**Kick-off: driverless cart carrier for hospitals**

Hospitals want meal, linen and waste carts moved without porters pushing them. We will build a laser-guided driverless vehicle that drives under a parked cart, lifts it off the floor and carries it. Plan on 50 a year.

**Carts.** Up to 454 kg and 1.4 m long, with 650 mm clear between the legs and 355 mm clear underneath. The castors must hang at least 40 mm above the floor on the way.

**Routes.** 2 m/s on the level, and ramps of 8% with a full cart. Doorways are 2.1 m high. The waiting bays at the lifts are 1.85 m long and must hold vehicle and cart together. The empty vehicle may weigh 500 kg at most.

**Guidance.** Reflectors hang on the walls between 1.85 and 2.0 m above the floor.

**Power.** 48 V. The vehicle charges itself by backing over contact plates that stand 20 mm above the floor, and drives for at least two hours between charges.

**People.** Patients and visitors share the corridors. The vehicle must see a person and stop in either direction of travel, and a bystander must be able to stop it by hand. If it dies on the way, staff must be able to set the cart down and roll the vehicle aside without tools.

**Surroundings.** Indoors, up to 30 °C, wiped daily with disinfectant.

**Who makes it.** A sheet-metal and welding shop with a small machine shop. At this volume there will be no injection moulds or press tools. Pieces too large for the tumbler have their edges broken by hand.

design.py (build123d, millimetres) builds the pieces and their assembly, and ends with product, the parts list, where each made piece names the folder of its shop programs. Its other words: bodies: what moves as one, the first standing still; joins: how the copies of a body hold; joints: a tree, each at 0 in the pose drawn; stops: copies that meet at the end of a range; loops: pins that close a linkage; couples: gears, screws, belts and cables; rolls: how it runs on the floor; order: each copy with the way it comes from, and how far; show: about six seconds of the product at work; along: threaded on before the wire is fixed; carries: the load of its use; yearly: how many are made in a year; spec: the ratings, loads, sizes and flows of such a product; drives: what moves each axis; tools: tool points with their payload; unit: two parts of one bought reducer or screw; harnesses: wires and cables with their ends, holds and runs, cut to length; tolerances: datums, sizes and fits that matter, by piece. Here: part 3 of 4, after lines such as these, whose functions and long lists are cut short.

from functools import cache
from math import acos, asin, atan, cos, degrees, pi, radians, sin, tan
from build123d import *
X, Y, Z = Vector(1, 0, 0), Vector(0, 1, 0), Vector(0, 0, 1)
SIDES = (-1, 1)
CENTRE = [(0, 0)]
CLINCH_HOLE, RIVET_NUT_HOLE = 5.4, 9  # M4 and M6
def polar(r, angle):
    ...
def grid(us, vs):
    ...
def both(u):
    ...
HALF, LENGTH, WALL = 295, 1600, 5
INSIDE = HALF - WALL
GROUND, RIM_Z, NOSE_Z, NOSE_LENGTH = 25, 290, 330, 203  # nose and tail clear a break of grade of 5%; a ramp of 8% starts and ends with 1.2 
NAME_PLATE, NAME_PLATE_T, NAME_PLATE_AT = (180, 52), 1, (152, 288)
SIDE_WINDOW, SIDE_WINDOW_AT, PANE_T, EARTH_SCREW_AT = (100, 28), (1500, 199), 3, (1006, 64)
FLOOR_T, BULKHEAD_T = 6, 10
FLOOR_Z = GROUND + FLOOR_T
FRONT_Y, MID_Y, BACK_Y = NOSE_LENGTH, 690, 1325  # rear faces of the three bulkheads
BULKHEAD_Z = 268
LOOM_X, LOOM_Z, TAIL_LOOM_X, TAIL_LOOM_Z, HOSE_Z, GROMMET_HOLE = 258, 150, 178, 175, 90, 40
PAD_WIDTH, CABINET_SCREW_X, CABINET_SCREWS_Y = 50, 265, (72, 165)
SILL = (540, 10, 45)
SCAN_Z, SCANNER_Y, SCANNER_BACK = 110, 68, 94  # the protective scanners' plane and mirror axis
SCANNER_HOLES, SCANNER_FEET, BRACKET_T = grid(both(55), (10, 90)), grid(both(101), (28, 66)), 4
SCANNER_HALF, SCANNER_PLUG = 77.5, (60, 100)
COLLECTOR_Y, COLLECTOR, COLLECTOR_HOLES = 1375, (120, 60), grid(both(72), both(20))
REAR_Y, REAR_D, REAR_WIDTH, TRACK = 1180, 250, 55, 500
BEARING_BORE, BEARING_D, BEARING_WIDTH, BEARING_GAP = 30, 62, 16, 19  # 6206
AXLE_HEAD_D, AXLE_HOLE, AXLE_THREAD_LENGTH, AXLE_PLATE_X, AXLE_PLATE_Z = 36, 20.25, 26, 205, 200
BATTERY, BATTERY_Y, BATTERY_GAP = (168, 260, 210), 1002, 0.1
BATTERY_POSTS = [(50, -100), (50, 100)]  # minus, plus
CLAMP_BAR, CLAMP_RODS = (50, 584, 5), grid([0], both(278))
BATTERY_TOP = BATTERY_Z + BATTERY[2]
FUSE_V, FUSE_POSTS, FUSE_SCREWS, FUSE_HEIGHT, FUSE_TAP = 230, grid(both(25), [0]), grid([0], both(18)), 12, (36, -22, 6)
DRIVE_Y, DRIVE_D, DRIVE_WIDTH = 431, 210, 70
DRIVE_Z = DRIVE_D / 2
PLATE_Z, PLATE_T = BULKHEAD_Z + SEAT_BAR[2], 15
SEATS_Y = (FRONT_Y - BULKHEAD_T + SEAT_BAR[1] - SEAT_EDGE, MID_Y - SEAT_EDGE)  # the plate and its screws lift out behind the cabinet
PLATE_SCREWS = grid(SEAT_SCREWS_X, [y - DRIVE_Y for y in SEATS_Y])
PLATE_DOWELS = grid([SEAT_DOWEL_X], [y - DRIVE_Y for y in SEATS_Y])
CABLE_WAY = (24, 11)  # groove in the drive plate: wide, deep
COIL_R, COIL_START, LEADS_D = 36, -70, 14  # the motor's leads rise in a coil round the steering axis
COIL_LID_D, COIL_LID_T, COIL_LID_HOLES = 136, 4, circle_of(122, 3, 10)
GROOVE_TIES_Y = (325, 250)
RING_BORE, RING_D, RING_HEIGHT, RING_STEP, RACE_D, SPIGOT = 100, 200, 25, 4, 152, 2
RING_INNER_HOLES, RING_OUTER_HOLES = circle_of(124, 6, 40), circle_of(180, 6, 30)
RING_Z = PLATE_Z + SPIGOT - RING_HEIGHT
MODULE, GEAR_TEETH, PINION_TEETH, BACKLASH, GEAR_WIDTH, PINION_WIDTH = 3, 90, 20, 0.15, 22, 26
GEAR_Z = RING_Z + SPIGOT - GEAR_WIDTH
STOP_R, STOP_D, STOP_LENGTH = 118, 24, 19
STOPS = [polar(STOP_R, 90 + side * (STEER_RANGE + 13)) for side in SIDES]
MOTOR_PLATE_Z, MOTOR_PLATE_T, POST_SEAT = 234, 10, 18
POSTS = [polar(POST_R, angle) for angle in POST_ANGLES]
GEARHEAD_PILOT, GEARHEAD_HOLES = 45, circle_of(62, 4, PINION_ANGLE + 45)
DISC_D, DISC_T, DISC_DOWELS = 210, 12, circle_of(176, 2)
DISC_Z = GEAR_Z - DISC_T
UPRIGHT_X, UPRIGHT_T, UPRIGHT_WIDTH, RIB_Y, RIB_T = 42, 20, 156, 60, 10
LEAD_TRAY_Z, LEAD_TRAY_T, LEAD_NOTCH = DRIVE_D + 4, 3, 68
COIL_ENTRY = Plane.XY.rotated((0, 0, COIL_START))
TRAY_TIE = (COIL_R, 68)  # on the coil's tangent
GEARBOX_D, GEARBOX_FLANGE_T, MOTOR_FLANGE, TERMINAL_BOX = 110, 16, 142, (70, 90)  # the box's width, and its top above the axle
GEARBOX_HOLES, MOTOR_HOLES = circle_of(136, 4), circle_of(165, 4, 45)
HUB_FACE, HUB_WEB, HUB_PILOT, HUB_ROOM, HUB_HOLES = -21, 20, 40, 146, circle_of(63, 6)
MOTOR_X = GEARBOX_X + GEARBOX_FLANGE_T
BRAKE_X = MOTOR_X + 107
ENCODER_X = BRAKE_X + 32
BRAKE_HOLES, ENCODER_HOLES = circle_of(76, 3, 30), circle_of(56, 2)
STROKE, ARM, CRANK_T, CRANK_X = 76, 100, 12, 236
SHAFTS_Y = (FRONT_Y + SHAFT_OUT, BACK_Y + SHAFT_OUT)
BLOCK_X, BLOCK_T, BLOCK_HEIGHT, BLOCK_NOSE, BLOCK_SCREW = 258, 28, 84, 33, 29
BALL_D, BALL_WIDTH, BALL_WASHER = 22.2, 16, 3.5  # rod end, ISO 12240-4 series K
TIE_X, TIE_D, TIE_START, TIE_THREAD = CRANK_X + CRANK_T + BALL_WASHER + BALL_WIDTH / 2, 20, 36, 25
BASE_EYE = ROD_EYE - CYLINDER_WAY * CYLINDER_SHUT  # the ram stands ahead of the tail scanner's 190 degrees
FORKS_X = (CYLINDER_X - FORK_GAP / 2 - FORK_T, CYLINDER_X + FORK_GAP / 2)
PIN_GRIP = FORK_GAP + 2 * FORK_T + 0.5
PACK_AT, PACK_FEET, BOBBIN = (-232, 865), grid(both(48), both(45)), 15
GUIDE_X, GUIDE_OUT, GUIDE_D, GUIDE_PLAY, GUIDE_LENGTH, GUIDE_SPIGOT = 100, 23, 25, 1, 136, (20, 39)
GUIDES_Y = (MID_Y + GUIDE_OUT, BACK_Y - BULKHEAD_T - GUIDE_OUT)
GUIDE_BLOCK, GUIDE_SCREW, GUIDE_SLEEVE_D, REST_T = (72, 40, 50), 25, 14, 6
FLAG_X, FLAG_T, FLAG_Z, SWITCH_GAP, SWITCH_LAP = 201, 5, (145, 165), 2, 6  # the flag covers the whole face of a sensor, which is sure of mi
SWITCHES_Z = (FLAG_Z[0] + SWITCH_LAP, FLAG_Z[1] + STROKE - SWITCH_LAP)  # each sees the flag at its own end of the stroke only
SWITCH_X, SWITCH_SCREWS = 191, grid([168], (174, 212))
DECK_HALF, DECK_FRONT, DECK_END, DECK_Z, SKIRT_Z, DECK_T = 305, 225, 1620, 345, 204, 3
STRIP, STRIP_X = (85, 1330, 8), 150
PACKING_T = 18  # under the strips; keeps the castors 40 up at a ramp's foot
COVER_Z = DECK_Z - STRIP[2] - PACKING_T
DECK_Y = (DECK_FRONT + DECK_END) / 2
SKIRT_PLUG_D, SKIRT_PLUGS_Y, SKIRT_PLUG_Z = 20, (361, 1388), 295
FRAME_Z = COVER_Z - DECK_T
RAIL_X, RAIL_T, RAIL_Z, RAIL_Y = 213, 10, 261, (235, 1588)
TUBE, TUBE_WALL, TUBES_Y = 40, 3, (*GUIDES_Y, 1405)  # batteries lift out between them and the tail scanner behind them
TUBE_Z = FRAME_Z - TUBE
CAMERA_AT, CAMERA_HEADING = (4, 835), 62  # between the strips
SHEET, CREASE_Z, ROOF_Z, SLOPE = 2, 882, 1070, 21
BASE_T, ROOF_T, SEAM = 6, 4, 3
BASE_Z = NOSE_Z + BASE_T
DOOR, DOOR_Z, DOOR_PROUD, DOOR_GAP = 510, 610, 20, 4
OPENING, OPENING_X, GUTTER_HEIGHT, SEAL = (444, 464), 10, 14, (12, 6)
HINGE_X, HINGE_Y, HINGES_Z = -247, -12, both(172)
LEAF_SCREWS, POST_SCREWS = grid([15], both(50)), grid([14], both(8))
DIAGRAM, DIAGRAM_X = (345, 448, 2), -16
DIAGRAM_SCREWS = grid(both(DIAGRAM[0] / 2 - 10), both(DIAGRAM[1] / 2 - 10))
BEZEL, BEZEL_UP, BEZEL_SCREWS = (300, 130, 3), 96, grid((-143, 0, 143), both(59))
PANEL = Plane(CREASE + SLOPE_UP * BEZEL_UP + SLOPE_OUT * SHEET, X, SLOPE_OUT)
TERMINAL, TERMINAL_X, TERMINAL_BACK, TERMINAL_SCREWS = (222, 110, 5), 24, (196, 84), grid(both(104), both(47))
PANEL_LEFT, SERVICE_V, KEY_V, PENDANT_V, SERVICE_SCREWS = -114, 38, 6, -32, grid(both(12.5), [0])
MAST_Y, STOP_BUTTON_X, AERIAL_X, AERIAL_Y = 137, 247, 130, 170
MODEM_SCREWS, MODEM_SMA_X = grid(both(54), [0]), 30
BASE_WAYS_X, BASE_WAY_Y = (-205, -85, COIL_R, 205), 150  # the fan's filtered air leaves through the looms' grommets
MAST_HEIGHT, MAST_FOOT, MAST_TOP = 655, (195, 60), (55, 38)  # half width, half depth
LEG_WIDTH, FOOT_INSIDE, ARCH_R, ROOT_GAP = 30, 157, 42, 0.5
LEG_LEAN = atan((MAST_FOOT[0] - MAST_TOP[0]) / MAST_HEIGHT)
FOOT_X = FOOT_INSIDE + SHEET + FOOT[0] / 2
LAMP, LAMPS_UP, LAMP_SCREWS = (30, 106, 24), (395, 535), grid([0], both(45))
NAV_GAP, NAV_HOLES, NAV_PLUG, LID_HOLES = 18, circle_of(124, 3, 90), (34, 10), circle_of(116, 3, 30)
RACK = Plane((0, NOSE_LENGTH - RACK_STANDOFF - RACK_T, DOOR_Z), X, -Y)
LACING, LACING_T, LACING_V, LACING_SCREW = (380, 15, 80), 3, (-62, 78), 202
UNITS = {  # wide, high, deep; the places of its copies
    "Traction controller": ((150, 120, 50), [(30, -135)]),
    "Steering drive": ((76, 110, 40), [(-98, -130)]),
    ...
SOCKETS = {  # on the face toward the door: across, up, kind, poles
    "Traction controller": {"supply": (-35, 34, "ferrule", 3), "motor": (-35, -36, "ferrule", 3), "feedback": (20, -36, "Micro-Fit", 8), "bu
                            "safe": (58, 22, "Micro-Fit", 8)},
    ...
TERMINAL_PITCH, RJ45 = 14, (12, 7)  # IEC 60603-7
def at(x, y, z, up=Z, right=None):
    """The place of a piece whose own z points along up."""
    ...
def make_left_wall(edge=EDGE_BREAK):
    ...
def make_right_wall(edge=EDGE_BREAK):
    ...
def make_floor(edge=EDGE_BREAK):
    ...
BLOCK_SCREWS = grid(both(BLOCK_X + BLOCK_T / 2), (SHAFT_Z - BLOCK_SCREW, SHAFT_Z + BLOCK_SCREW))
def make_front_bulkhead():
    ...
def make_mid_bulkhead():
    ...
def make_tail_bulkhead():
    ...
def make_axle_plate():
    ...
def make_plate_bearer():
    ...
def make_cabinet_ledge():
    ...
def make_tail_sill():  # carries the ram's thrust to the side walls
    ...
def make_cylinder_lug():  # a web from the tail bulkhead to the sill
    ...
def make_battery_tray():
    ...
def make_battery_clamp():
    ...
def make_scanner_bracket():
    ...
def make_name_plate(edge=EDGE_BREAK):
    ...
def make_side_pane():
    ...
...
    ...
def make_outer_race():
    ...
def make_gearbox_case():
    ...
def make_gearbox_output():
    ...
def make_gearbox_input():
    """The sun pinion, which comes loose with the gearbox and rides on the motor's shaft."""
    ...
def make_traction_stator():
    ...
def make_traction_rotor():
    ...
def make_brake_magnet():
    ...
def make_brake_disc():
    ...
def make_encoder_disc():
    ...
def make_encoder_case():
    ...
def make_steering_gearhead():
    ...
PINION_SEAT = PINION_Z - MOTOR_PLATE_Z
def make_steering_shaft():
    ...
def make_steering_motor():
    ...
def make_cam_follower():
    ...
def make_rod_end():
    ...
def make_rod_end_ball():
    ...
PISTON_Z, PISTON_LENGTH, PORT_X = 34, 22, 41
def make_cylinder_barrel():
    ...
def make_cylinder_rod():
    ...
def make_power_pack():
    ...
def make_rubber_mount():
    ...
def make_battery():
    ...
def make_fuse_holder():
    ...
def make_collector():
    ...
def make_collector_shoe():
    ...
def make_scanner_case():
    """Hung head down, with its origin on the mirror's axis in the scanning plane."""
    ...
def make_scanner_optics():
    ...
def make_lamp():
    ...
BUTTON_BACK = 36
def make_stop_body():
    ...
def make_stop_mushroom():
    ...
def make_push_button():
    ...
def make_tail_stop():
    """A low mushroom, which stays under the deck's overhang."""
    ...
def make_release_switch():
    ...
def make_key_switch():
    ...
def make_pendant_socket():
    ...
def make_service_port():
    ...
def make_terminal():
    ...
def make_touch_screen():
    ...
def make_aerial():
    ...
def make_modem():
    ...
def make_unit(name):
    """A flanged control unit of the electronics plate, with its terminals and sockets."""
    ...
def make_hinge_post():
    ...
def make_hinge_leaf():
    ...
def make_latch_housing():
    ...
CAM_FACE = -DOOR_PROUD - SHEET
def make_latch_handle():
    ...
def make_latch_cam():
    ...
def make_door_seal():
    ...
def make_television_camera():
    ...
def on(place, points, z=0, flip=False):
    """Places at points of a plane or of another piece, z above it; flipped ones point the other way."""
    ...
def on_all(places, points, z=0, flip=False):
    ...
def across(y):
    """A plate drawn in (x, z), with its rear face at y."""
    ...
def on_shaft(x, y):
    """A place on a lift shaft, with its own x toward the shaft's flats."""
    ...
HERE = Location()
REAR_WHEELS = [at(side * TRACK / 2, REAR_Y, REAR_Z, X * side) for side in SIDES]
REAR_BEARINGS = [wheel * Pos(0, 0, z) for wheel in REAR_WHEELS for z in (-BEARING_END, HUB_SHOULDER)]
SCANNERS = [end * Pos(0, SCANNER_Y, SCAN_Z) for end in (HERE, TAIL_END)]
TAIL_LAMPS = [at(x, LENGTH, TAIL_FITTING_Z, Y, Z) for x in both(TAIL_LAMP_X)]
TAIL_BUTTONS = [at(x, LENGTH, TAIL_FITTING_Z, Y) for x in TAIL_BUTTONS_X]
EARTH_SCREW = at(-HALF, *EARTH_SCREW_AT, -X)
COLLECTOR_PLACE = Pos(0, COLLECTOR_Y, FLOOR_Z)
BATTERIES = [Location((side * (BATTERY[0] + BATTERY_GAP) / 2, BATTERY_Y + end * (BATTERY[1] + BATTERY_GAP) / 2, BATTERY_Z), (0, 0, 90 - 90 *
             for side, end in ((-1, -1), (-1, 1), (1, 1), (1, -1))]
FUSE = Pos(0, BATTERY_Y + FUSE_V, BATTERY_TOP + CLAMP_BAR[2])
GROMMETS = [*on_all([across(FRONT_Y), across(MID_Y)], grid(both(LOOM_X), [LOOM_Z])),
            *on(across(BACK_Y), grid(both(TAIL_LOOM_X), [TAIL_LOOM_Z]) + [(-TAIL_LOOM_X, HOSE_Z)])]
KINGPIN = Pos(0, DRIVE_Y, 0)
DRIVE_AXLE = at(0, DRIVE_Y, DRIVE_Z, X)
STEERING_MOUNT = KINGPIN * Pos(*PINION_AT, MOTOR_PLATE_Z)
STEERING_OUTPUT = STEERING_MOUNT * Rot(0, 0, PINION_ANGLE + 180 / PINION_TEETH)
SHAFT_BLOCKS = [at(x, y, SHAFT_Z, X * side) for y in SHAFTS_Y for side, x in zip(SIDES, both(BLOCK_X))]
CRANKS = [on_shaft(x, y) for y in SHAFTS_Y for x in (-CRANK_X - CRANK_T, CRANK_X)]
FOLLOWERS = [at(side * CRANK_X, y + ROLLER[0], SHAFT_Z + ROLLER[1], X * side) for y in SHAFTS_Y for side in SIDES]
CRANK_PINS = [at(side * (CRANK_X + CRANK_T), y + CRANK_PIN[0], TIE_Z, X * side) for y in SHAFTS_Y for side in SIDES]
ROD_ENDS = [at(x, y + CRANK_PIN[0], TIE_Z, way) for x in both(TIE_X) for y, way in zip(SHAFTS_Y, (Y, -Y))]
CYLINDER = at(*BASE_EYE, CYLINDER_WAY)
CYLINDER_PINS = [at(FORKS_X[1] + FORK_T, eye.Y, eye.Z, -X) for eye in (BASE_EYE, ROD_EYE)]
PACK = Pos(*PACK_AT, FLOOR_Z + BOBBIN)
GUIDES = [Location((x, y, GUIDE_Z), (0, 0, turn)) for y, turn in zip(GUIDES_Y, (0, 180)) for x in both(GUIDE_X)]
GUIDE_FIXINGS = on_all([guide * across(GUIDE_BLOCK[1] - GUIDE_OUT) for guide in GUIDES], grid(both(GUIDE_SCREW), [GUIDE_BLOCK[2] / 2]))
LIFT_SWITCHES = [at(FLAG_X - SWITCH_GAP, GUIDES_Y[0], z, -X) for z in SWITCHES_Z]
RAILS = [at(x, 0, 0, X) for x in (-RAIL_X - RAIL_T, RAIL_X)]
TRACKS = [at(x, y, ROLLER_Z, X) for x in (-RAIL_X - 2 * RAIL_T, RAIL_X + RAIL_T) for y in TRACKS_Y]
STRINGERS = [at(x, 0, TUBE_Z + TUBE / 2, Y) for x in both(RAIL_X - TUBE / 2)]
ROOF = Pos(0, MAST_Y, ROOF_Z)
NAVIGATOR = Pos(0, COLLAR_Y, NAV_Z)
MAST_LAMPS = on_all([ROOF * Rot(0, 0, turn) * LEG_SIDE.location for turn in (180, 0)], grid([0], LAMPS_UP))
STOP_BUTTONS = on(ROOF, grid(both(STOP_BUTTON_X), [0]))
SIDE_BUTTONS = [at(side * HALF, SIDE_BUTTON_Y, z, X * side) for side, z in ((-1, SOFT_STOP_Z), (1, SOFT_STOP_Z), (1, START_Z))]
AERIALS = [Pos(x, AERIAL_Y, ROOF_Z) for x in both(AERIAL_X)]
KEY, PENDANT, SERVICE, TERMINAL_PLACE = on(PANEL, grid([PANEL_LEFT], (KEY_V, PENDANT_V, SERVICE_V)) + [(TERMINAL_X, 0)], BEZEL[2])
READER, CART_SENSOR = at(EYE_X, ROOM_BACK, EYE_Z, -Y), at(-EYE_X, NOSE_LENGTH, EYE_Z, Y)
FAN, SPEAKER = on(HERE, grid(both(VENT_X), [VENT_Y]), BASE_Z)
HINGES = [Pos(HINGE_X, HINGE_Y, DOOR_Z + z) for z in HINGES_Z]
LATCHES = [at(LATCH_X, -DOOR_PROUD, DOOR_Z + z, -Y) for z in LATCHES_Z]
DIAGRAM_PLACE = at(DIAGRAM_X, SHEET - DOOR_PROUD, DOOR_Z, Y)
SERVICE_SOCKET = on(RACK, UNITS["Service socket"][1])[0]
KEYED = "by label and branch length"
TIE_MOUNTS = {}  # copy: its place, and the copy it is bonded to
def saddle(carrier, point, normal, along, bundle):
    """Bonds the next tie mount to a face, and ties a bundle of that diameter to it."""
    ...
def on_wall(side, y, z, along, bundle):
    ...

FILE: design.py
def on_axle_plate(side, y, z, bundle):
    return saddle(f"Axle plate-{SIDES.index(side) + 1}", (side * AXLE_PLATE_X, y, z), X * -side, Y, bundle)


def on_back(x, z, along, bundle):
    return saddle("Cabinet back-1", (x, ROOM_BACK, z), -Y, along, bundle)


def laced(bar, x, bundle, behind=False):
    out = LACING[2] - LACING_T - bundle / 2 if behind else LACING[2] + bundle / 2
    return {"tie": f"Lacing bar-{bar}", "at": RACK.from_local_coords((x, LACING_V[bar - 1], out)), "along": X}


def end(copy, by, place, point, out, row=X, **more):
    """A harness's end, given in the coordinates of the piece at place."""
    plane = Plane(place)
    out, row = (plane.from_local_coords(way) - plane.origin for way in (out, row))
    return {"on": copy, "by": by, "at": plane.from_local_coords(point), "out": out, "row": row, **more}


def socket(unit, name, k=1):
    (*_, deep), places = UNITS[unit]
    u, v, kind, poles = SOCKETS[unit][name]
    more = {"pitch": TERMINAL_PITCH} if kind == "ferrule" else {"keyed": KEYED}
    return end(f"{unit}-{k}", f"Micro-Fit 2x{poles // 2}" if kind == "Micro-Fit" else kind, on(RACK, places)[k - 1], (u, v, deep), Z, **more)


def header(ref):
    return {"board": "IO board-1", "ref": ref, "keyed": KEYED}


def battery_post(k, pole, out):
    return end(f"Battery-{k}", "ring M6", BATTERIES[k - 1], (*BATTERY_POSTS["-+".index(pole)], BATTERY[2] + 5), X, Z) | {"out": out}


def fuse_post(side):
    return end("Battery fuse-1", "ring M6", FUSE, (*FUSE_POSTS[side > 0], FUSE_HEIGHT), X * side, Z)


def contacts(copy, place, by="ferrule", pitch=5):
    return end(copy, by, place, (0, 0, -BUTTON_BACK), -Z, pitch=pitch)


def lamp_plug(copy, place):
    return end(copy, "JST XH 2", place, (0, 0, 0), -Z, keyed=KEYED)


def wires(size, amps, *rows):
    """Wires of one size, each given as "net from to colour"."""
    return [[net, start, finish, f"{size} {colour}", amps] for net, start, finish, colour in map(str.split, rows)]


def cable(kind, start, finish, nets, amps, first=1):
    """A cable's cores in the colours of DIN 47100; at its start they take the pins from first on. amps holds for all but signals, named in lower case."""
    colours = ("white", "brown", "green", "yellow", "grey", "pink", "blue", "red", "black", "violet", "grey-pink")
    return {"kind": kind, "from": start, "to": finish,
            "cores": [[net.upper(), str(first + k), str(k + 1), colours[k], 0.02 if net.islower() else amps] for k, net in enumerate(nets.split())]}


def scanner_cable(name, first):
    """Pins 1 to 4 as IEC 60947-5-2; then the warning output, and three pairs of opposite signals that choose one of eight fields."""
    fields = " ".join(f"{name}_{pair}{k}" for pair in "abc" for k in (1, 2))
    return cable("12x0.14 screened cable", "fields", name, f"S24V {name}1 S0V {name}2 {name}_warn {fields}", 0.7, first)


def covered(cover, *runs):
    return [{"via": run, "cover": cover} for run in runs]


def link(name, start, finish, way, **what):
    return {"name": name, "after": "Bezel screw-1", "ends": {"a": start, "b": finish}, "runs": [["a", *way, "b"]], **what}


def battery_link(net, start, finish, *way):
    return link(f"Battery link {net}", start, finish, way, wires=wires("16 mm2 silicone", 38, f"{net} a.1 b.1 black"))


def through(side, y):
    return side * LOOM_X, y - BULKHEAD_T / 2, LOOM_Z


def through_tail(side, z=TAIL_LOOM_Z):
    return side * TAIL_LOOM_X, BACK_Y - BULKHEAD_T / 2, z


def through_base(k):
    return BASE_WAYS_X[k], BASE_WAY_Y, NOSE_Z + BASE_T / 2


def in_cabinet(**places):
    """Ends and holds of leads that come with the drive unit, and wait for the electronics plate."""
    return {name: place | {"after": "Electronics plate screw-1"} for name, place in places.items()}


def coil(low, high, count=14):
    """Points of the leads' coil, clockwise from the tray's tie to the groove; steering winds it up and down by a quarter of a turn."""
    return [Vector(0, DRIVE_Y, low + (high - low) * k / count) + Vector(*polar(COIL_R, COIL_START - (720 + COIL_START) * k / count)) for k in range(count + 1)]


POWER_LOOM = {
    "name": "Power loom", "after": "Bezel screw-1",
    "ends": {
        "plus": battery_post(1, "+", Y), "minus": battery_post(4, "-", -X),
        "collector": end("Charge collector-1", "ferrule", COLLECTOR_PLACE, (0, 0, 22), Z, pitch=TERMINAL_PITCH),
        "pump": end("Power pack-1", "ferrule", PACK, (10, -62, 112), Z, pitch=TERMINAL_PITCH),
        "plug": end("Service socket-1", "SB175", SERVICE_SOCKET, (0, -21, 23), -Y, fitted_in_place=True),
        "socket": end("Service socket-1", "lead", SERVICE_SOCKET, (0, 0, 40), Z, pitch=25),
        "fuses1": socket("Fuse block", "poles"), "fuses2": socket("Fuse block", "poles", 2), "main": socket("Contactor", "poles"), "charge": socket("Contactor", "poles", 2),
        "negative": socket("Negative block", "poles"), "traction": socket("Traction controller", "supply"), "steering": socket("Steering drive", "supply"),
        "converter": socket("Converter", "supply")},
    "holds": {
        "tail": saddle("Tail bulkhead-1", (-140, BACK_Y, 190), Y, X, 11), "axle rear": on_axle_plate(-1, 1240, 178, 11), "axle front": on_axle_plate(-1, 1092, 170, 11),
        "tank": on_wall(-1, 930, 215, Y, 11), "clamp": saddle("Battery clamp-1", (0, 800, BATTERY_TOP + CLAMP_BAR[2]), Z, X, 8), "pack": on_wall(-1, 770, 190, Y, 18),
        "bay rear": on_wall(-1, 590, 140, Y, 18), "bay": on_wall(-1, 440, 135, Y, 18), "bay front": on_wall(-1, 290, 140, Y, 18),
        "riser": saddle("Front bulkhead-1", (-215, FRONT_Y - BULKHEAD_T, 265), -Y, Z, 18), "base": {"at": Vector(through_base(0)) + Z * 17, "along": Z},
        "bar1": laced(1, -130, 20), "bar2": laced(1, -58, 20), "bar3": laced(1, 12, 20), "bar4": laced(1, 90, 18)},
    "runs": covered(
        "ties",
        ["collector", 230, (-20, 1375, 130), "tail", 135, through_tail(-1), "axle rear", 152, "axle front", 202, "tank", 170, "pack"],
        ["minus", 135, "clamp", 375, (-160, 850, 256), (-260, 840, 215), "pack"], ["plus", 245, (-170, 835, 255), (-255, 825, 210), "pack"],
        ["pump", 115, (-245, 815, 200), "pack"],
        ["pack", 205, through(-1, MID_Y), "bay rear", 155, "bay", 155, "bay front", 285, through(-1, FRONT_Y), (-235, 135, 190), "riser"],
        ["riser", 97, through_base(0), "base", 66, "plug"], ["base", 290, (-215, 100, 430), (-200, 90, 530), "bar1", 75, "bar2", 73, "bar3", 81, "bar4"],
        ["socket", 115, "bar1"], ["fuses1", 96, "bar1"], ["charge", 123, "bar2"], ["steering", 95, "bar2"], ["main", 149, "bar3"], ["fuses2", 94, "bar3"],
        ["traction", 190, "bar4"],
        ["negative", 110, "bar4"], ["converter", 90, "bar4"]),
    "wires": [
        *wires("16 mm2 silicone", 38, "+48V plus.1 plug.1 red", "0V minus.1 plug.2 blue", "+48V socket.1 fuses1.1 red", "0V socket.2 negative.1 blue"),
        *wires("16 mm2 flex", 34, "MAIN fuses1.2 main.1 red", "DRIVES main.2 fuses2.1 red"),
        *wires("10 mm2 flex", 28, "TRACTION fuses2.2 traction.1 red", "0V negative.2 traction.2 blue", "CHARGING fuses1.3 charge.1 red", "SHOE charge.2 collector.1 red",
               "0V negative.6 collector.2 blue"),
        *wires("2.5 mm2 flex", 12, "PACK fuses2.5 pump.1 red", "0V negative.5 pump.2 blue"),
        *wires("1.5 mm2 flex", 5, "STEERING fuses2.4 steering.1 red", "0V negative.3 steering.2 blue", "AUX fuses1.4 converter.1 red", "0V negative.4 converter.2 blue"),
        *wires("1.5 mm2 flex", 0.1, "PRECHARGE fuses1.5 traction.3 orange")]}

COIL_Z = (LEAD_TRAY_Z + LEAD_TRAY_T + LEADS_D / 2, PLATE_Z + PLATE_T - CABLE_WAY[1] + LEADS_D / 2)
TRACTION_LEADS = {
    "name": "Traction leads", "after": "Top screw-1",
    "ends": {
        "motor": end("Traction stator-1", "ferrule", DRIVE_AXLE, (0, TERMINAL_BOX[1] - 7, BRAKE_X - 42), -Z, pitch=8),
        "thermistor": end("Traction stator-1", "lead", DRIVE_AXLE, (20, TERMINAL_BOX[1] - 7, BRAKE_X - 42), -Z, pitch=2),
        "brake": end("Brake magnet-1", "lead", DRIVE_AXLE, (0, 47, BRAKE_X + 20), Y, pitch=2),
        "encoder": end("Encoder case-1", "lead", DRIVE_AXLE, (0, 23, ENCODER_X + 10), Y),
        **in_cabinet(phases=socket("Traction controller", "motor"), feedback=socket("Traction controller", "feedback"), io=header("J7"))},
    "holds": {
        "box": saddle("Traction stator-1", (BRAKE_X - 22, DRIVE_Y + TERMINAL_BOX[0] / 2, DRIVE_Z + TERMINAL_BOX[1] - 11), Y, X, 7),
        "tray": {"tie": "Lead tray-1", "at": Vector(0, DRIVE_Y, 0) + COIL_ENTRY.from_local_coords((*TRAY_TIE, COIL_Z[0])), "along": COIL_ENTRY.y_dir},
        **{name: {"tie": "Drive plate-1", "at": (COIL_R, y, COIL_Z[1]), "along": Y} for name, y in zip(("groove", "nose"), GROOVE_TIES_Y)},
        **in_cabinet(fork={"at": (COIL_R, 84, 374), "along": Z - Y}, low=on_back(150, 362, X, 3), side=on_back(222, 450, Z, 3), top=on_back(222, 700, Z, 3))},
    "runs": covered(
        "braid",
        ["encoder", 110, "box"], ["brake", 85, "box", 120, "tray"], ["thermistor", 90, "tray"],
        ["motor", 77, "tray", 572, *coil(*COIL_Z), "groove", 76, "nose", 186, through_base(2), "fork", 100, "phases"],
        ["fork", 88, "feedback"], ["fork", 175, "low", 130, "side", 260, "top", 120, "io"]),
    "wires": [
        *wires("6 mm2 silicone", 38, "U motor.1 phases.1 brown", "V motor.2 phases.2 black", "W motor.3 phases.3 grey"),
        *wires("0.25 mm2 flex", 0.9, "BRAKE brake.1 io.1 red", "GND brake.2 io.2 blue"),
        *wires("0.25 mm2 flex", 0.02, "HOT1 thermistor.1 feedback.7 white", "HOT2 thermistor.2 feedback.8 white")],
    "cables": [cable("6x0.14 screened robot cable", "feedback", "encoder", "+5V AGND SIN+ SIN- COS+ COS-", 0.1)]}

STEERING_LEADS = {
    "name": "Steering leads", "after": "Electronics plate screw-1",
    "ends": {"motor": end("Steering motor-1", "lead", STEERING_MOUNT, (-34, -12, -140), -Y), "encoder": end("Steering motor-1", "lead", STEERING_MOUNT, (-34, -12, -122), -Y),
             "phases": socket("Steering drive", "motor"), "feedback": socket("Steering drive", "feedback")},
    "holds": {"bracket": saddle("Scanner bracket-1", (-95, SCANNER_Y + SCANNER_BACK + BRACKET_T, 180), Y, Z, 11), "fork": {"at": (BASE_WAYS_X[1], 84, 386), "along": Z - Y}},
    "runs": [["motor", 205, "bracket"], ["encoder", 195, "bracket", 250, through_base(1), "fork", 95, "phases"], ["fork", 90, "feedback"]],
    "cables": [cable("3x1 screened cable", "phases", "motor", "SU SV SW", 6), cable("6x0.14 screened cable", "feedback", "encoder", "S5V SGND CLOCK+ CLOCK- DATA+ DATA-", 0.1)]}

CHASSIS_LOOM = {
    "name": "Chassis loom", "after": "Electronics plate screw-1",
    "ends": {
        "io": header("J4"), "fields": socket("Safety controller", "fields"), "chain": socket("Safety controller", "tail"),
        "front": end("Safety scanner-1", "M12 12", SCANNERS[0], (SCANNER_HALF, *SCANNER_PLUG), X, Y),
        "rear": end("Safety scanner-2", "M12 12", SCANNERS[1], (-SCANNER_HALF, *SCANNER_PLUG), -X, Y),
        "left": lamp_plug("Tail lamp-1", TAIL_LAMPS[0]), "right": lamp_plug("Tail lamp-2", TAIL_LAMPS[1]),
        "stop": contacts("Tail stop-1", TAIL_BUTTONS[0], pitch=4), "key": contacts("Release switch-1", TAIL_BUTTONS[1], pitch=4),
        "tap": end("Battery fuse-1", "spade 6.3", FUSE, FUSE_TAP, X, Y),
        "down": end("Lift sensor-1", "lead", LIFT_SWITCHES[0], (0, 0, 40), Z, pitch=2), "up": end("Lift sensor-2", "lead", LIFT_SWITCHES[1], (0, 0, 40), Z, pitch=2),
        "pack": end("Power pack-1", "Micro-Fit 2x2", PACK, (20, -88, 102), -Y)},
    "holds": {
        "bar": laced(2, 120, 13, True), "side top": on_wall(1, 120, 590, Z, 14), "side": on_wall(1, 120, 440, Z, 14),
        "riser": saddle("Front bulkhead-1", (215, FRONT_Y - BULKHEAD_T, 265), -Y, Z, 14),
        "bay front": on_wall(1, 290, 140, Y, 12), "bay": on_wall(1, 440, 135, Y, 12), "bay rear": on_wall(1, 590, 140, Y, 12), "mid": on_wall(1, 770, 150, Y, 12),
        "battery": on_wall(1, 950, 165, Y, 10), "axle front": on_axle_plate(1, 1115, 178, 10), "axle rear": on_axle_plate(1, 1240, 178, 10),
        "sensors": saddle("Mid bulkhead-1", (146, MID_Y, 110), Y, Z, 6), "sill right": saddle("Mid bulkhead-1", (90, MID_Y, 45), Y, X, 4),
        "sill left": saddle("Mid bulkhead-1", (-110, MID_Y, 45), Y, X, 4), "tail": saddle("Floor-1", (TAIL_LOOM_X, 1440, FLOOR_Z), Z, Y, 10),
        "floor right": saddle("Floor-1", (110, 1420, FLOOR_Z), Z, X, 3), "floor left": saddle("Floor-1", (-110, 1420, FLOOR_Z), Z, X, 3),
        "corner": on_wall(-1, 1500, 140, Y, 3)},

    "runs": covered(
        "braid",
        ["fields", 205, (35, 72, 740), "bar", 210, (195, 116, 668), "side top"], ["chain", 170, "bar"], ["io", 210, "side top", 155, "side", 225, through_base(3), "riser"],
        ["front", 145, "riser"],
        ["riser", 285, (235, 135, 190), through(1, FRONT_Y), "bay front", 155, "bay", 155, "bay rear", 195, through(1, MID_Y), "mid", 190, "battery", 200, "axle front",
            130, "axle rear",
         285, through_tail(1), "tail"],
        ["mid", 245, (250, 800, 110), (190, 725, 80), "sensors"], ["down", 53, "sensors"], ["tap", 250, (150, 1185, 252), (188, 1180, 215), "axle rear"],
        ["up", 147, "sensors", 105, "sill right", 210, "sill left", 200, (-180, 710, 100), (-205, 735, 150), "pack"],
        ["tail", 240, (180, 1500, 130), "rear"], ["tail", 215, (150, 1505, 130), "stop"], ["tail", 195, (160, 1505, 130), "key"], ["tail", 230, (200, 1505, 135), "right"],
        ["tail", 105, (150, 1460, 42), "floor right", 230, "floor left", 305, (-130, 1410, 100), (-190, 1400, 105), (-260, 1430, 115), "corner", 130, "left"]),
    "wires": [
        *wires("0.25 mm2", 0.1, "VIO io.1 left.1 red", "LEFT io.2 left.2 yellow", "VIO io.3 right.1 red", "RIGHT io.4 right.2 green",
               "C1 chain.1 stop.1 yellow", "C2 chain.2 stop.2 yellow", "D1 chain.3 stop.3 violet", "D2 chain.4 stop.4 violet",
               "MIDDLE1 chain.5 key.4 grey", "MIDDLE2 chain.6 key.5 grey",
               "VIO io.13 down.1 brown", "DOWN io.11 down.2 black", "GND io.12 down.3 blue", "VIO io.16 up.1 brown", "UP io.14 up.2 black", "GND io.15 up.3 blue"),
        *wires("0.5 mm2", 0.9, "VALVE24V io.7 pack.1 yellow", "VALVE io.8 pack.2 violet", "PUMP io.9 pack.3 orange", "SAFE24V io.10 pack.4 red",
               "TAP24V tap.1 key.1 red", "FREE key.2 io.5 white", "LOWER key.3 io.6 green")],
    "cables": [scanner_cable("front", 1), scanner_cable("rear", 12)]}

FUSED_WAYS = [  # of the fuse module: net, plug, its pin for plus, amps
    ("PC24V", "supply", 1, 1.5), ("+24V", "J1", 1, 1.4), ("LOGIC24V", "safety", 1, 2), ("TRACTION24V", "tsafe", 7, 0.3),
    ("STEERING24V", "ssafe", 7, 0.2), ("PANEL24V", "terminal", 1, 0.4), ("PENDANT24V", "pendant", 1, 0.2), ("READER24V", "reader", 1, 0.2)]
CABINET_LOOM = {
    "name": "Cabinet loom", "after": "Bezel screw-1",
    "ends": {
        **{name: socket("Computer", name) for name in ("panel", "service", "supply", "bus", "aux")}, **{ref: header(ref) for ref in ("J1", "J2", "J3", "J6")},
        "stops": socket("Safety controller", "stops"), "safety": socket("Safety controller", "out"), "main": socket("Contactor", "coil"),
        "charge": socket("Contactor", "coil", 2),
        "tbus": socket("Traction controller", "bus"), "tsafe": socket("Traction controller", "safe"), "sbus": socket("Steering drive", "bus"),
        "ssafe": socket("Steering drive", "safe"), "24V": socket("Converter", "out"), "on": socket("Converter", "on"),
        "feed": socket("Fuse module", "supply"), "ways": socket("Fuse module", "ways"),
        **{f"estop{k}": end(f"Emergency stop-{k}", "ferrule", STOP_BUTTONS[k - 1], (-11 * side, 0, 10 - BUTTON_BACK), X * -side, Z, pitch=4) for k, side in zip((1, 2), SIDES)},
        "soft1": contacts("Soft stop button-1", SIDE_BUTTONS[0]), "soft2": contacts("Soft stop button-2", SIDE_BUTTONS[1]),
        "start": contacts("Start button-1", SIDE_BUTTONS[2]),
        "key": contacts("Key switch-1", KEY), "pendant": contacts("Pendant socket-1", PENDANT, "solder", 3),
        "port": end("Service port-1", "solder", SERVICE, (0, 0, -12), -Z, pitch=2.8),
        "terminal": end("Operator terminal-1", "Micro-Fit 2x2", TERMINAL_PLACE, (0, 0, -BUTTON_BACK), -Z),
        "reader": end("Barcode reader-1", "lead", READER, (0, 0, 36), Z, pitch=2), "cart": contacts("Cart sensor-1", CART_SENSOR, "lead", 2),
        "speaker": end("Speaker-1", "solder", SPEAKER, (0, 0, 38), Z, pitch=10), "fan": end("Filter fan-1", "lead", FAN, (0, 40, 20), Y, pitch=2)},
    "holds": {
        "top4": on_back(170, 985, X, 6), "top3": on_back(50, 985, X, 7), "top2": on_back(-70, 985, X, 8), "top1": on_back(-170, 985, X, 8), "left": on_back(-240, 790, Z, 3),
        "bar1": laced(2, -145, 5), "bar2": laced(2, -50, 9), "bar3": laced(2, 25, 12), "bar4": laced(2, 165, 12), "right": on_back(235, 600, Z, 12),
        "low2": laced(1, 145, 10, True), "low1": laced(1, -15, 8, True), "low0": laced(1, -160, 4, True), "corner": on_back(-225, 500, Z, 4)},
    "runs": covered(
        "ties",
        ["top4", 125, "top3", 125, "top2", 105, "top1", 240, "left", 205, "bar1", 100, "bar2", 80, "bar3", 145, "bar4", 180, "right", 180, (205, 115, 565), "low2", 165,
            "low1", 150, "low0", 165, (-205, 125, 565), "corner"],
        ["estop2", 115, "top4"], ["soft2", 110, "top4"], ["start", 135, "top4"], ["J6", 245, "top4"], ["terminal", 150, "top3"], ["stops", 285, "top3"],
        ["key", 160, "top2"], ["pendant", 185, "top2"], ["port", 170, "top1"], ["panel", 275, "top2"], ["service", 265, "top1"], ["estop1", 115, "top1"],
        ["soft1", 110, "top1"],
        ["supply", 85, "bar1"], ["bus", 100, "bar2"], ["aux", 80, "bar2"], ["charge", 85, "bar2"], ["safety", 90, "bar3"], ["main", 95, "bar3"],
        ["J1", 145, "bar4"], ["J2", 120, "bar3"], ["J3", 90, "bar4"], ["reader", 135, "right"], ["speaker", 330, (200, 90, 440), "right"], ["24V", 185, "right"],
        ["on", 210, "right"], ["feed", 145, "right"], ["ways", 115, "bar4"],
        ["tbus", 125, "low2"], ["tsafe", 240, "low1"], ["sbus", 120, "low1"], ["ssafe", 100, "low1"], ["cart", 60, "corner"], ["fan", 270, (-215, 130, 385), "corner"]),
    "wires": [
        *wires("1.5 mm2", 8, "RAIL24V 24V.1 feed.1 red", "GND 24V.2 feed.2 blue"),
        *[wire for k, (net, plug, pin, amps) in enumerate(FUSED_WAYS, 1)
          for wire in wires("0.5 mm2", amps, f"{net} ways.{k} {plug}.{pin} red", f"GND ways.{k + len(FUSED_WAYS)} {plug}.{pin + 1} blue")],
        *wires("0.5 mm2", 0.9, "+24V J1.3 safety.3 red", "SAFE24V safety.15 J1.4 yellow", "+24V J1.5 safety.4 red", "RELEASE safety.16 J1.6 orange"),
        *wires("0.25 mm2", 0.4, "COIL+ safety.11 main.1 orange", "COIL- safety.12 main.2 blue", "VIO J2.3 charge.1 red", "CHARGE J2.4 charge.2 orange",
               "SOUND+ aux.5 speaker.1 white", "SOUND- aux.6 speaker.2 black"),
        *wires("0.25 mm2", 0.1, "STO1 safety.5 tsafe.5 yellow", "STO2 safety.6 tsafe.6 violet", "STO1 safety.7 ssafe.5 yellow", "STO2 safety.8 ssafe.6 violet",
               "OPEN1 safety.13 main.3 grey", "OPEN2 safety.14 main.4 grey", "RESET1 stops.7 start.1 green", "RESET2 stops.8 start.2 green",
               "A1 stops.1 estop1.1 yellow", "A2 estop1.2 estop2.1 yellow", "A3 estop2.2 stops.2 yellow", "B1 stops.3 estop1.3 violet", "B2 estop1.4 estop2.3 violet",
               "B3 estop2.4 stops.4 violet", "ENABLE1 stops.5 pendant.5 grey", "ENABLE2 stops.6 pendant.6 pink", "ON1 on.1 key.1 brown", "ON2 on.2 key.2 white",
               "AUTO1 stops.9 key.3 orange", "AUTO2 stops.10 key.4 orange",
               "VIO J6.1 soft1.1 red", "SOFT1 soft1.2 soft2.1 white", "SOFT soft2.2 J6.2 white",
               "VIO J3.1 fan.1 red", "FAN J3.2 fan.2 black", "VIO J3.3 cart.1 brown", "CART J3.4 cart.2 black", "GND J3.5 cart.3 blue",
               "TX1>RX1 panel.3 terminal.3 green", "RX1>TX1 panel.4 terminal.4 white", "TX2>RX2 panel.1 pendant.3 green", "RX2>TX2 panel.2 pendant.4 white",
               "TX3>RX3 aux.3 reader.3 green", "RX3>TX3 aux.4 reader.4 white", "TX4>RX4 bus.5 safety.9 green", "RX4>TX4 bus.6 safety.10 white",
               "TXD service.1 port.2 green", "RXD service.2 port.3 white", "GND service.3 port.5 blue")],
    "cables": [cable("2x0.14 twisted pair", "bus", "tbus", "CANH CANL", 0.1), cable("2x0.14 twisted pair", "tbus", "sbus", "CANH CANL", 0.1, 4),
               cable("2x0.14 twisted pair", "bus", "J2", "RS485A RS485B", 0.1, 3),
               cable("4x0.14 screened cable", "safety", "tsafe", "SPEEDA+ SPEEDA- SPEEDB+ SPEEDB-", 0.02, 17),
               cable("4x0.14 screened cable", "safety", "ssafe", "ANGLECLOCK+ ANGLECLOCK- ANGLE+ ANGLE-", 0.02, 21)]}


def in_leg(side, up):
    """The middle of a mast leg at a height above the roof."""
    return side * (MAST_FOOT[0] - LEG_WIDTH / 2 - up * tan(LEG_LEAN)), MAST_Y, ROOF_Z + up


MAST_LOOM = {
    "name": "Mast loom", "after": "Electronics plate screw-1",
    "ends": {"io": header("J5"), "computer": socket("Computer", "nav"), "scanner": end("Navigation scanner-1", "M12 8", NAVIGATOR, (*NAV_PLUG, 0), -Z),
             **{name: lamp_plug(copy, place) for name, copy, place in zip(("red1", "amber1", "red2", "amber2"),
                 ("Red lamp-1", "Amber lamp-1", "Red lamp-2", "Amber lamp-2"), MAST_LAMPS)}},
    "holds": {"back": on_back(60, 862, X, 6), "across": on_back(-50, 895, X, 4), "foot1": on_back(-FOOT_X, 935, Z, 4), "foot2": on_back(FOOT_X, 935, Z, 9),
              **{f"leg{k}": {"at": in_leg(side, 240), "along": (-side * sin(LEG_LEAN), 0, cos(LEG_LEAN))} for k, side in zip((1, 2), SIDES)}},
    "runs": covered(
        "braid",
        ["computer", 225, (-30, 110, 850), "back", 170, (140, 190, 866), "foot2"],
        ["io", 190, (150, 150, 860), "foot2", 405, (FOOT_X, MAST_Y, ROOF_Z), "leg2", 455, in_leg(1, 600), "scanner"],
        ["leg2", 160, in_leg(1, 340), "red2"], ["leg2", 305, in_leg(1, 400), in_leg(1, 500), "amber2"],
        ["io", 235, (60, 145, 870), "across", 160, (-150, 190, 892), "foot1", 410, (-FOOT_X, MAST_Y, ROOF_Z), "leg1", 160, in_leg(-1, 340), "red1"],
        ["leg1", 305, in_leg(-1, 400), in_leg(-1, 500), "amber1"]),
    "wires": wires("0.25 mm2", 0.1, "VIO io.1 amber1.1 red", "LEFT io.2 amber1.2 yellow", "VIO io.3 red1.1 red", "WARN io.4 red1.2 white",
                   "VIO io.5 amber2.1 red", "RIGHT io.6 amber2.2 green", "VIO io.7 red2.1 red", "WARN io.8 red2.2 white"),
    "cables": [cable("6x0.14 screened cable", "computer", "scanner", "P24V GND TX+ TX- RX+ RX-", 0.5)]}

LIFT_HOSE = {
    # the swaged G1/4 ends are left out; they pass the grommet's bore
    "name": "Lift hose", "after": "Pack screw-1",
    "ends": {"pack": end("Power pack-1", "fitting", PACK, (28, 9, 133), Y), "ram": end("Cylinder barrel-1", "fitting", CYLINDER, (PORT_X, -8, PISTON_Z), -Y)},
    "holds": {"front": on_axle_plate(-1, 1110, HOSE_Z - 5, 12), "rear": on_axle_plate(-1, 1250, HOSE_Z - 5, 12)},
    "runs": [["pack", 275, (-182, 990, 160), "front", 145, "rear", 230, through_tail(-1, HOSE_Z), "ram"]],
    "cables": [{"kind": "thermoplastic hose DN6, 190 bar", "d": 12, "from": "pack", "to": "ram"}]}

HARNESSES = [
    POWER_LOOM, TRACTION_LEADS, STEERING_LEADS, CHASSIS_LOOM, CABINET_LOOM, MAST_LOOM, LIFT_HOSE,
    battery_link("+36V", battery_post(1, "-", Y), battery_post(2, "+", -Y), 39), battery_link("MID1", battery_post(2, "-", X), fuse_post(-1), 91),
    battery_link("MID2", battery_post(3, "+", -X), fuse_post(1), 91), battery_link("+12V", battery_post(3, "-", -Y), battery_post(4, "+", Y), 39),
    link("Radio patch lead", socket("Computer", "radio"), end("Radio modem-1", "RJ45", ROOF, (0, 0, 0), -Z), [330],
        cables=[{"kind": "Cat6", "d": 4, "from": "a", "to": "b", "amps": 0.2}]),
    *[link(f"Aerial lead {k}", end("Radio modem-1", "SMA", ROOF, (side * MODEM_SMA_X, 0, 0), -Z), end(f"Aerial-{k}", "SMA", AERIALS[k - 1], (0, 0, -14), -Z), [140],
           cables=[{"kind": "coax", "d": 2.8, "from": "a", "to": "b"}]) for k, side in zip((1, 2), SIDES)],
]


def copies(piece, places):
    return [place * piece for place in places]


def units(name):
    return copies(make_unit(name), on(RACK, UNITS[name][1]))


if __name__ == "__main__":
    assembly = Compound(children=[
        HERE * make_left_wall(),  # Left wall-1
        HERE * make_right_wall(),  # Right wall-1
        Pos(0, 0, GROUND) * make_floor(),  # Floor-1
        across(FRONT_Y) * make_front_bulkhead(),  # Front bulkhead-1
        across(MID_Y) * make_mid_bulkhead(),  # Mid bulkhead-1
        across(BACK_Y) * make_tail_bulkhead(),  # Tail bulkhead-1
        *copies(make_axle_plate(), [at(x, REAR_Y, 0, X) for x in (-AXLE_PLATE_X - BULKHEAD_T, AXLE_PLATE_X)]),  # Axle plate
        *copies(make_plate_bearer(), on(HERE, grid([0], SEATS_Y), BULKHEAD_Z)),  # Plate bearer
        *copies(make_cabinet_ledge(), on(HERE, grid(both(CABINET_SCREW_X), [0]), NOSE_Z - BULKHEAD_T)),  # Cabinet ledge
        Pos(0, LENGTH - WALL - SILL[1] / 2, FLOOR_Z) * make_tail_sill(),  # Tail sill-1
        *copies(make_cylinder_lug(), [at(x, BASE_EYE.Y, BASE_EYE.Z, X) for x in FORKS_X]),  # Cylinder lug
        Pos(0, BATTERY_Y, FLOOR_Z) * make_battery_tray(),  # Battery tray-1
        across(0) * Pos(*NAME_PLATE_AT) * make_name_plate(),  # Name plate-1
        at(-INSIDE, *SIDE_WINDOW_AT, X) * make_side_pane(),  # Side pane-1
        EARTH_SCREW * make_button_screw(10, 16),  # Earthing screw-1
        *copies(make_nut(10, 16, 8.4), on(EARTH_SCREW, CENTRE, -WALL, True)),  # Earthing nut
        *copies(make_grommet(GROMMET_HOLE, BULKHEAD_T), GROMMETS),  # Grommet
        *copies(make_tie_mount(), [place for place, _ in TIE_MOUNTS.values()]),  # Tie mount

        *copies(make_rear_hub(), REAR_WHEELS),  # Rear hub
        *copies(make_tyre(REAR_D, REAR_WIDTH), REAR_WHEELS),  # Rear tyre
        *copies(make_round(BEARING_D, 0, BEARING_WIDTH, 40.1), REAR_BEARINGS),  # Bearing outer ring
        *copies(make_round(40, 0, BEARING_WIDTH, BEARING_BORE), REAR_BEARINGS),  # Bearing inner ring
        *copies(make_bearing_spacer(), REAR_WHEELS),  # Bearing spacer
        *copies(make_axle_spacer(), REAR_WHEELS),  # Axle spacer
        *copies(make_rear_axle(), REAR_WHEELS),  # Rear axle
        *copies(make_nut(20, 30, 24), on_all(REAR_WHEELS, CENTRE, AXLE_NUT, True)),  # Axle nut

        *copies(make_battery(), BATTERIES),  # Battery
        Pos(0, BATTERY_Y, BATTERY_TOP) * make_battery_clamp(),  # Battery clamp-1
        *copies(make_round(6, -235, 0), on(Pos(0, BATTERY_Y, GROUND), CLAMP_RODS, 235)),  # Clamp rod
        *copies(make_nut(6, 10, 7), on(Pos(0, BATTERY_Y, BATTERY_TOP), CLAMP_RODS, CLAMP_BAR[2])),  # Clamp nut
        *copies(make_nut(6, 10, 5.2), on(Pos(0, BATTERY_Y, FLOOR_Z), CLAMP_RODS)),  # Clamp rod nut
        FUSE * make_fuse_holder(),  # Battery fuse-1
        *copies(make_cap_screw(4, 6), on(FUSE, FUSE_SCREWS, 2)),  # Fuse holder screw
        *copies(make_cap_screw(6, 8), on_all(BATTERIES, BATTERY_POSTS, BATTERY[2] + 5) + on(FUSE, FUSE_POSTS, FUSE_HEIGHT)),  # Terminal screw
        COLLECTOR_PLACE * make_collector(),  # Charge collector-1
        *copies(make_collector_shoe(), on(COLLECTOR_PLACE, grid(both(30), [0]))),  # Collector shoe
        *copies(make_cap_screw(6, 12), on(COLLECTOR_PLACE, COLLECTOR_HOLES, 6)),  # Collector screw
        *copies(make_scanner_bracket(), on_all(SCANNERS, CENTRE, FLOOR_Z - SCAN_Z)),  # Scanner bracket
        *copies(make_scanner_case(), SCANNERS),  # Safety scanner
        *copies(make_scanner_optics(), SCANNERS),  # Scanner optics
        *copies(make_cap_screw(6, 12), on_all([s * at(0, SCANNER_BACK, 0, Y, -X) for s in SCANNERS], SCANNER_HOLES, BRACKET_T)),  # Scanner screw
        *copies(make_cap_screw(6, 10), on_all(SCANNERS, SCANNER_FEET, FLOOR_Z + BRACKET_T - SCAN_Z)),  # Bracket screw
        TAIL_BUTTONS[0] * make_tail_stop(),  # Tail stop-1
        TAIL_BUTTONS[1] * make_release_switch(),  # Release switch-1
        *copies(make_nut(22, 26, 4), on_all(TAIL_BUTTONS, CENTRE, -WALL, True)),  # Tail button nut
        *copies(make_lamp(), TAIL_LAMPS),  # Tail lamp
        *copies(make_button_screw(4, 10), on_all(TAIL_LAMPS, LAMP_SCREWS, 5)),  # Tail lamp screw

        KINGPIN * Pos(0, 0, PLATE_Z) * make_drive_plate(),  # Drive plate-1
        *copies(make_cap_screw(10, 25), on(KINGPIN, PLATE_SCREWS, PLATE_Z + PLATE_T - COUNTERBORES[10][1])),  # Drive plate screw
        *copies(make_round(8, 0, 28), on(KINGPIN, PLATE_DOWELS, PLATE_Z - 16)),  # Drive plate dowel
        KINGPIN * Pos(0, 0, RING_Z) * make_inner_race(),  # Slewing inner ring-1
        KINGPIN * Pos(0, 0, RING_Z) * make_outer_race(),  # Slewing outer ring-1
        *copies(make_cap_screw(8, 20), on(KINGPIN, PLATE_M8, PLATE_Z + PLATE_T - COUNTERBORES[8][1])),  # Top screw
        KINGPIN * Pos(0, 0, GEAR_Z) * make_steering_gear(),  # Steering gear-1
        KINGPIN * Pos(0, STOP_R, GEAR_Z) * make_round(10, 0, 40),  # Steering stop pin-1
        *copies(make_steering_stop(), on(KINGPIN, STOPS, PLATE_Z - STOP_LENGTH)),  # Steering stop
        *copies(make_motor_post(), on(STEERING_MOUNT, POSTS, MOTOR_PLATE_T - SPIGOT)),  # Motor post
        STEERING_MOUNT * make_motor_plate(),  # Motor plate-1
        *copies(make_cap_screw(8, 20), on(STEERING_MOUNT, POSTS, 0, True)),  # Motor plate screw
        STEERING_MOUNT * make_steering_gearhead(),  # Steering gearhead-1
        STEERING_MOUNT * make_steering_motor(),  # Steering motor-1
        STEERING_OUTPUT * make_steering_shaft(),  # Steering shaft-1
        *copies(make_button_screw(5, 20), on(STEERING_MOUNT, GEARHEAD_HOLES, MOTOR_PLATE_T)),  # Gearhead screw
        STEERING_OUTPUT * Pos(0, 0, PINION_SEAT) * make_steering_pinion(),  # Steering pinion-1
        STEERING_OUTPUT * Pos(0, 0, PINION_SEAT + PINION_WIDTH) * make_round(25, 0, 2, 5.3),  # Pinion washer-1
        STEERING_OUTPUT * Pos(0, 0, PINION_SEAT + PINION_WIDTH + 2) * make_cap_screw(5, 12),  # Pinion screw-1
        KINGPIN * Pos(0, 0, DISC_Z) * make_carrier_disc(),  # Carrier disc-1
        DRIVE_AXLE * Pos(0, 0, UPRIGHT_X) * make_carrier_upright(),  # Carrier upright-1
        *copies(make_carrier_rib(), [at(UPRIGHT_X, DRIVE_Y + y, DISC_Z, -Y) for y in (-RIB_Y, RIB_Y + RIB_T)]),  # Carrier rib
        KINGPIN * Pos(0, 0, LEAD_TRAY_Z) * make_lead_tray(),  # Lead tray-1
        KINGPIN * Pos(0, 0, PLATE_Z + PLATE_T) * make_coil_lid(),  # Coil lid-1
        *copies(make_button_screw(4, 10), on(KINGPIN, COIL_LID_HOLES, PLATE_Z + PLATE_T + COIL_LID_T)),  # Coil lid screw
        *copies(make_round(8, 0, 28), on(KINGPIN, DISC_DOWELS, DISC_Z + 2)),  # Carrier dowel
        *copies(make_cap_screw(8, 50), on(KINGPIN, RING_OUTER_HOLES, DISC_Z, True)),  # Carrier screw
        DRIVE_AXLE * make_gearbox_case(),  # Gearbox case-1
        DRIVE_AXLE * make_gearbox_output(),  # Gearbox output-1
        DRIVE_AXLE * make_gearbox_input(),  # Gearbox input-1
        *copies(make_cap_screw(8, 25), on(DRIVE_AXLE, GEARBOX_HOLES, MOTOR_X - 9)),  # Gearbox screw
        DRIVE_AXLE * make_traction_stator(),  # Traction stator-1
        DRIVE_AXLE * make_traction_rotor(),  # Traction rotor-1
        *copies(make_cap_screw(8, 25), on(DRIVE_AXLE, MOTOR_HOLES, MOTOR_X + 10)),  # Motor screw
        DRIVE_AXLE * make_brake_magnet(),  # Brake magnet-1
        DRIVE_AXLE * make_brake_disc(),  # Brake disc-1
        *copies(make_cap_screw(5, 35), on(DRIVE_AXLE, BRAKE_HOLES, ENCODER_X - 6)),  # Brake screw
        DRIVE_AXLE * make_encoder_case(),  # Encoder case-1
        DRIVE_AXLE * make_encoder_disc(),  # Encoder disc-1
        *copies(make_cap_screw(3, 8), on(DRIVE_AXLE, ENCODER_HOLES, ENCODER_X + 2)),  # Encoder screw
        DRIVE_AXLE * make_drive_hub(),  # Drive hub-1
        DRIVE_AXLE * make_tyre(DRIVE_D, DRIVE_WIDTH),  # Drive tyre-1
        *copies(make_cap_screw(8, 30), on(DRIVE_AXLE, HUB_HOLES, HUB_FACE - HUB_WEB, True)),  # Wheel screw

        *copies(make_lift_shaft(), [on_shaft(0, y) for y in SHAFTS_Y]),  # Lift shaft
        *copies(make_bell_crank(), CRANKS),  # Bell crank
        *copies(make_cylinder_arm(), [on_shaft(x, SHAFTS_Y[1]) for x in FORKS_X]),  # Cylinder arm
        *copies(make_shaft_block(), SHAFT_BLOCKS),  # Shaft block
        *copies(make_shaft_bush(), SHAFT_BLOCKS),  # Shaft bush
        *copies(make_grease_nipple(), [block * at(BLOCK_NOSE, 0, BLOCK_T / 2, X) for block in SHAFT_BLOCKS]),  # Grease nipple
        *copies(make_cap_screw(10, 90), on_all([across(y + BLOCK_NOSE) for y in SHAFTS_Y], BLOCK_SCREWS, 0, True)),  # Block screw
        *copies(make_cam_follower(), FOLLOWERS),  # Cam follower
        *copies(make_nut(12, 18, 10.8), on_all(FOLLOWERS, CENTRE, CRANK_T)),  # Follower nut
        *copies(make_tie_rod(), on_all(ROD_ENDS[::2], CENTRE, TIE_START)),  # Tie rod
        *copies(make_rod_end(), ROD_ENDS),  # Rod end
        *copies(make_nut(12, 18, 6), on_all(ROD_ENDS, CENTRE, TIE_START, True)),  # Rod end nut
        *copies(make_rod_end_ball(), ROD_ENDS),  # Rod end ball
        *copies(make_cap_screw(12, 35), on_all(CRANK_PINS, CENTRE, BALL_WIDTH + 2 * BALL_WASHER)),  # Crank pin
        *copies(make_round(20, 0, BALL_WASHER, 12.2), [pin * Pos(0, 0, z) for pin in CRANK_PINS for z in (0, BALL_WASHER + BALL_WIDTH)]),  # Crank pin washer
        CYLINDER * make_cylinder_barrel(),  # Cylinder barrel-1
        CYLINDER * make_cylinder_rod(),  # Cylinder rod-1
        *copies(make_cylinder_pin(), CYLINDER_PINS),  # Cylinder pin
        *copies(make_pin_clip(), [pin * Location((0, 0, PIN_GRIP), (0, 0, 180)) for pin in CYLINDER_PINS]),  # Pin clip
        PACK * make_power_pack(),  # Power pack-1
        *copies(make_rubber_mount(), on(PACK, PACK_FEET, -BOBBIN)),  # Pack mount
        *copies(make_cap_screw(6, 10), on(PACK, PACK_FEET, 4)),  # Pack screw
        *copies(make_guide_block(), GUIDES),  # Guide block
        *copies(make_guide_sleeve(), GUIDE_FIXINGS),  # Guide sleeve
        *copies(make_cap_screw(8, 50), on_all(GUIDE_FIXINGS, CENTRE, 0, True)),  # Guide screw
        *copies(make_rest_pad(), on_all(GUIDES, CENTRE, GUIDE_BLOCK[2])),  # Rest pad
        across(MID_Y) * make_switch_bracket(),  # Switch bracket-1
        *copies(make_cap_screw(5, 12), on(across(MID_Y + 3), SWITCH_SCREWS, 0, True)),  # Switch bracket screw
        *copies(make_round(12, 0, 40), LIFT_SWITCHES),  # Lift sensor
        *copies(make_nut(12, 18, 6), [at(SWITCH_X - 3, GUIDES_Y[0], z, -X) for z in SWITCHES_Z]),  # Lift sensor nut

        *copies(make_deck_rail(), on_all(RAILS, [RAIL_MIDDLE])),  # Deck rail
        *copies(make_roller_track(), TRACKS),  # Roller track
        *copies(make_cap_screw(10, 18), on_all(TRACKS[:2], TRACK_SCREWS, 0, True) + on_all(TRACKS[2:], TRACK_SCREWS, RAIL_T)),  # Track screw
        *copies(make_deck_tube(), on(HERE, grid([0], TUBES_Y), TUBE_Z + TUBE / 2)),  # Deck tube
        *copies(make_front_stringer(), STRINGERS),  # Front stringer
        *copies(make_rear_stringer(), STRINGERS),  # Rear stringer
        *copies(make_tube_plug(), on_all(STRINGERS, CENTRE, RAIL_Y[0])),  # Tube plug
        *copies(make_round(RIVET_NUT_HOLE, -14, 0, 6), on(HERE, grid(both(STRIP_X), TUBES_Y), FRAME_Z)),  # Rivet nut
        *copies(make_guide_post(), on(HERE, grid(both(GUIDE_X), GUIDES_Y), TUBE_Z)),  # Guide post
        at(FLAG_X, 0, 0, X) * make_sensor_flag(),  # Sensor flag-1
        at(0, 0, COVER_Z, -Z, -X) * make_deck_cover(),  # Deck cover-1
        *copies(make_skirt_plug(), [at(side * DECK_HALF, y, SKIRT_PLUG_Z, X * side) for side, y in zip(SIDES, SKIRT_PLUGS_Y)]),  # Skirt plug
        across(DECK_FRONT) * make_cart_stop(),  # Cart stop-1

        *copies(make_strip_packing(), on(HERE, grid(both(STRIP_X), [DECK_Y]), COVER_Z)),  # Strip packing
        *copies(make_deck_strip(), on(HERE, grid(both(STRIP_X), [DECK_Y]), COVER_Z + PACKING_T)),  # Deck strip
        *copies(make_button_screw(6, 35), on(HERE, grid(both(STRIP_X), TUBES_Y), COVER_Z + PACKING_T)),  # Deck screw
        Location((*CAMERA_AT, COVER_Z), (0, 0, CAMERA_HEADING)) * make_television_camera(),  # Television camera-1

        HERE * make_cabinet_shell(),  # Cabinet shell-1
        HERE * make_cabinet_hood(),  # Cabinet hood-1
        across(NOSE_LENGTH) * make_cabinet_back(),  # Cabinet back-1
        Pos(0, 0, ROOF_Z - ROOF_T) * make_cabinet_roof(),  # Cabinet roof-1
        Pos(0, 0, NOSE_Z) * make_cabinet_base(),  # Cabinet base-1
        *copies(make_grommet(GROMMET_HOLE, BASE_T), on(HERE, grid(BASE_WAYS_X, [BASE_WAY_Y]), BASE_Z, True)),  # Base grommet
        *copies(make_cap_screw(8, 16), on(HERE, grid(both(CABINET_SCREW_X), CABINET_SCREWS_Y), BASE_Z)),  # Cabinet screw
        at(0, -DOOR_PROUD, DOOR_Z, Y) * make_door(),  # Door-1
        *copies(make_door_gutter(), [at(OPENING_X, 0, DOOR_Z, -Y, X * side) for side in SIDES]),  # Door gutter
        at(OPENING_X, SHEET - DOOR_PROUD, DOOR_Z, Y) * make_door_seal(),  # Door seal-1
        DIAGRAM_PLACE * make_diagram_cover(),  # Diagram cover-1
        *copies(make_button_screw(4, 10), on(DIAGRAM_PLACE, DIAGRAM_SCREWS, -SHEET, True)),  # Diagram screw
        *copies(make_nut(4, 7, 5), on(DIAGRAM_PLACE, DIAGRAM_SCREWS, DIAGRAM[2])),  # Diagram nut
        *copies(make_hinge_post(), HINGES),  # Hinge post
        *copies(make_hinge_leaf(), HINGES),  # Hinge leaf
        *copies(make_button_screw(5, 8), on_all([h * across(SHEET - HINGE_Y) for h in HINGES], POST_SCREWS, 0, True)),  # Hinge post screw
        *copies(make_button_screw(4, 6), on_all([h * across(-DOOR_PROUD - HINGE_Y) for h in HINGES], LEAF_SCREWS)),  # Hinge leaf screw
        *copies(make_latch_housing(), LATCHES),  # Latch housing
        *copies(make_latch_handle(), LATCHES),  # Latch handle
        *copies(make_nut(22, 26, 4), on_all(LATCHES, CENTRE, -SHEET, True)),  # Latch nut
        *copies(make_latch_cam(), LATCHES),  # Latch cam
        *copies(make_button_screw(5, 8), on_all(LATCHES, CENTRE, CAM_FACE - 4, True)),  # Latch screw
        PANEL.location * make_bezel(),  # Bezel-1
        *copies(make_button_screw(4, 8), on(PANEL, BEZEL_SCREWS, BEZEL[2])),  # Bezel screw
        TERMINAL_PLACE * make_terminal(),  # Operator terminal-1
        TERMINAL_PLACE * make_touch_screen(),  # Touch screen-1
        SERVICE * make_service_port(),  # Service port-1
        *copies(make_button_screw(3, 8), on(TERMINAL_PLACE, TERMINAL_SCREWS, TERMINAL[2])),  # Panel screw
        *copies(make_button_screw(3, 5), on(SERVICE, SERVICE_SCREWS, 1)),  # Port screw
        KEY * make_key_switch(),  # Key switch-1
        PENDANT * make_pendant_socket(),  # Pendant socket-1
        *copies(make_nut(22, 26, 4), on_all([KEY, PENDANT], CENTRE, -BEZEL[2], True)),  # Panel nut
        *copies(make_stop_body(), STOP_BUTTONS),  # Emergency stop
        *copies(make_stop_mushroom(), STOP_BUTTONS),  # Emergency mushroom
        *copies(make_nut(22, 26, 4), on_all(STOP_BUTTONS, CENTRE, -ROOF_T, True)),  # Emergency stop nut
        *copies(make_push_button(), SIDE_BUTTONS[:2]),  # Soft stop button
        SIDE_BUTTONS[2] * make_push_button(),  # Start button-1
        *copies(make_nut(22, 26, 4), on_all(SIDE_BUTTONS, CENTRE, -SHEET, True)),  # Side button nut
        *copies(make_aerial(), AERIALS),  # Aerial
        *copies(make_nut(10, 16, 5), on_all(AERIALS, CENTRE, -ROOF_T, True)),  # Aerial nut
        ROOF * make_modem(),  # Radio modem-1
        *copies(make_cap_screw(4, 8), on(ROOF, MODEM_SCREWS, 3)),  # Modem screw
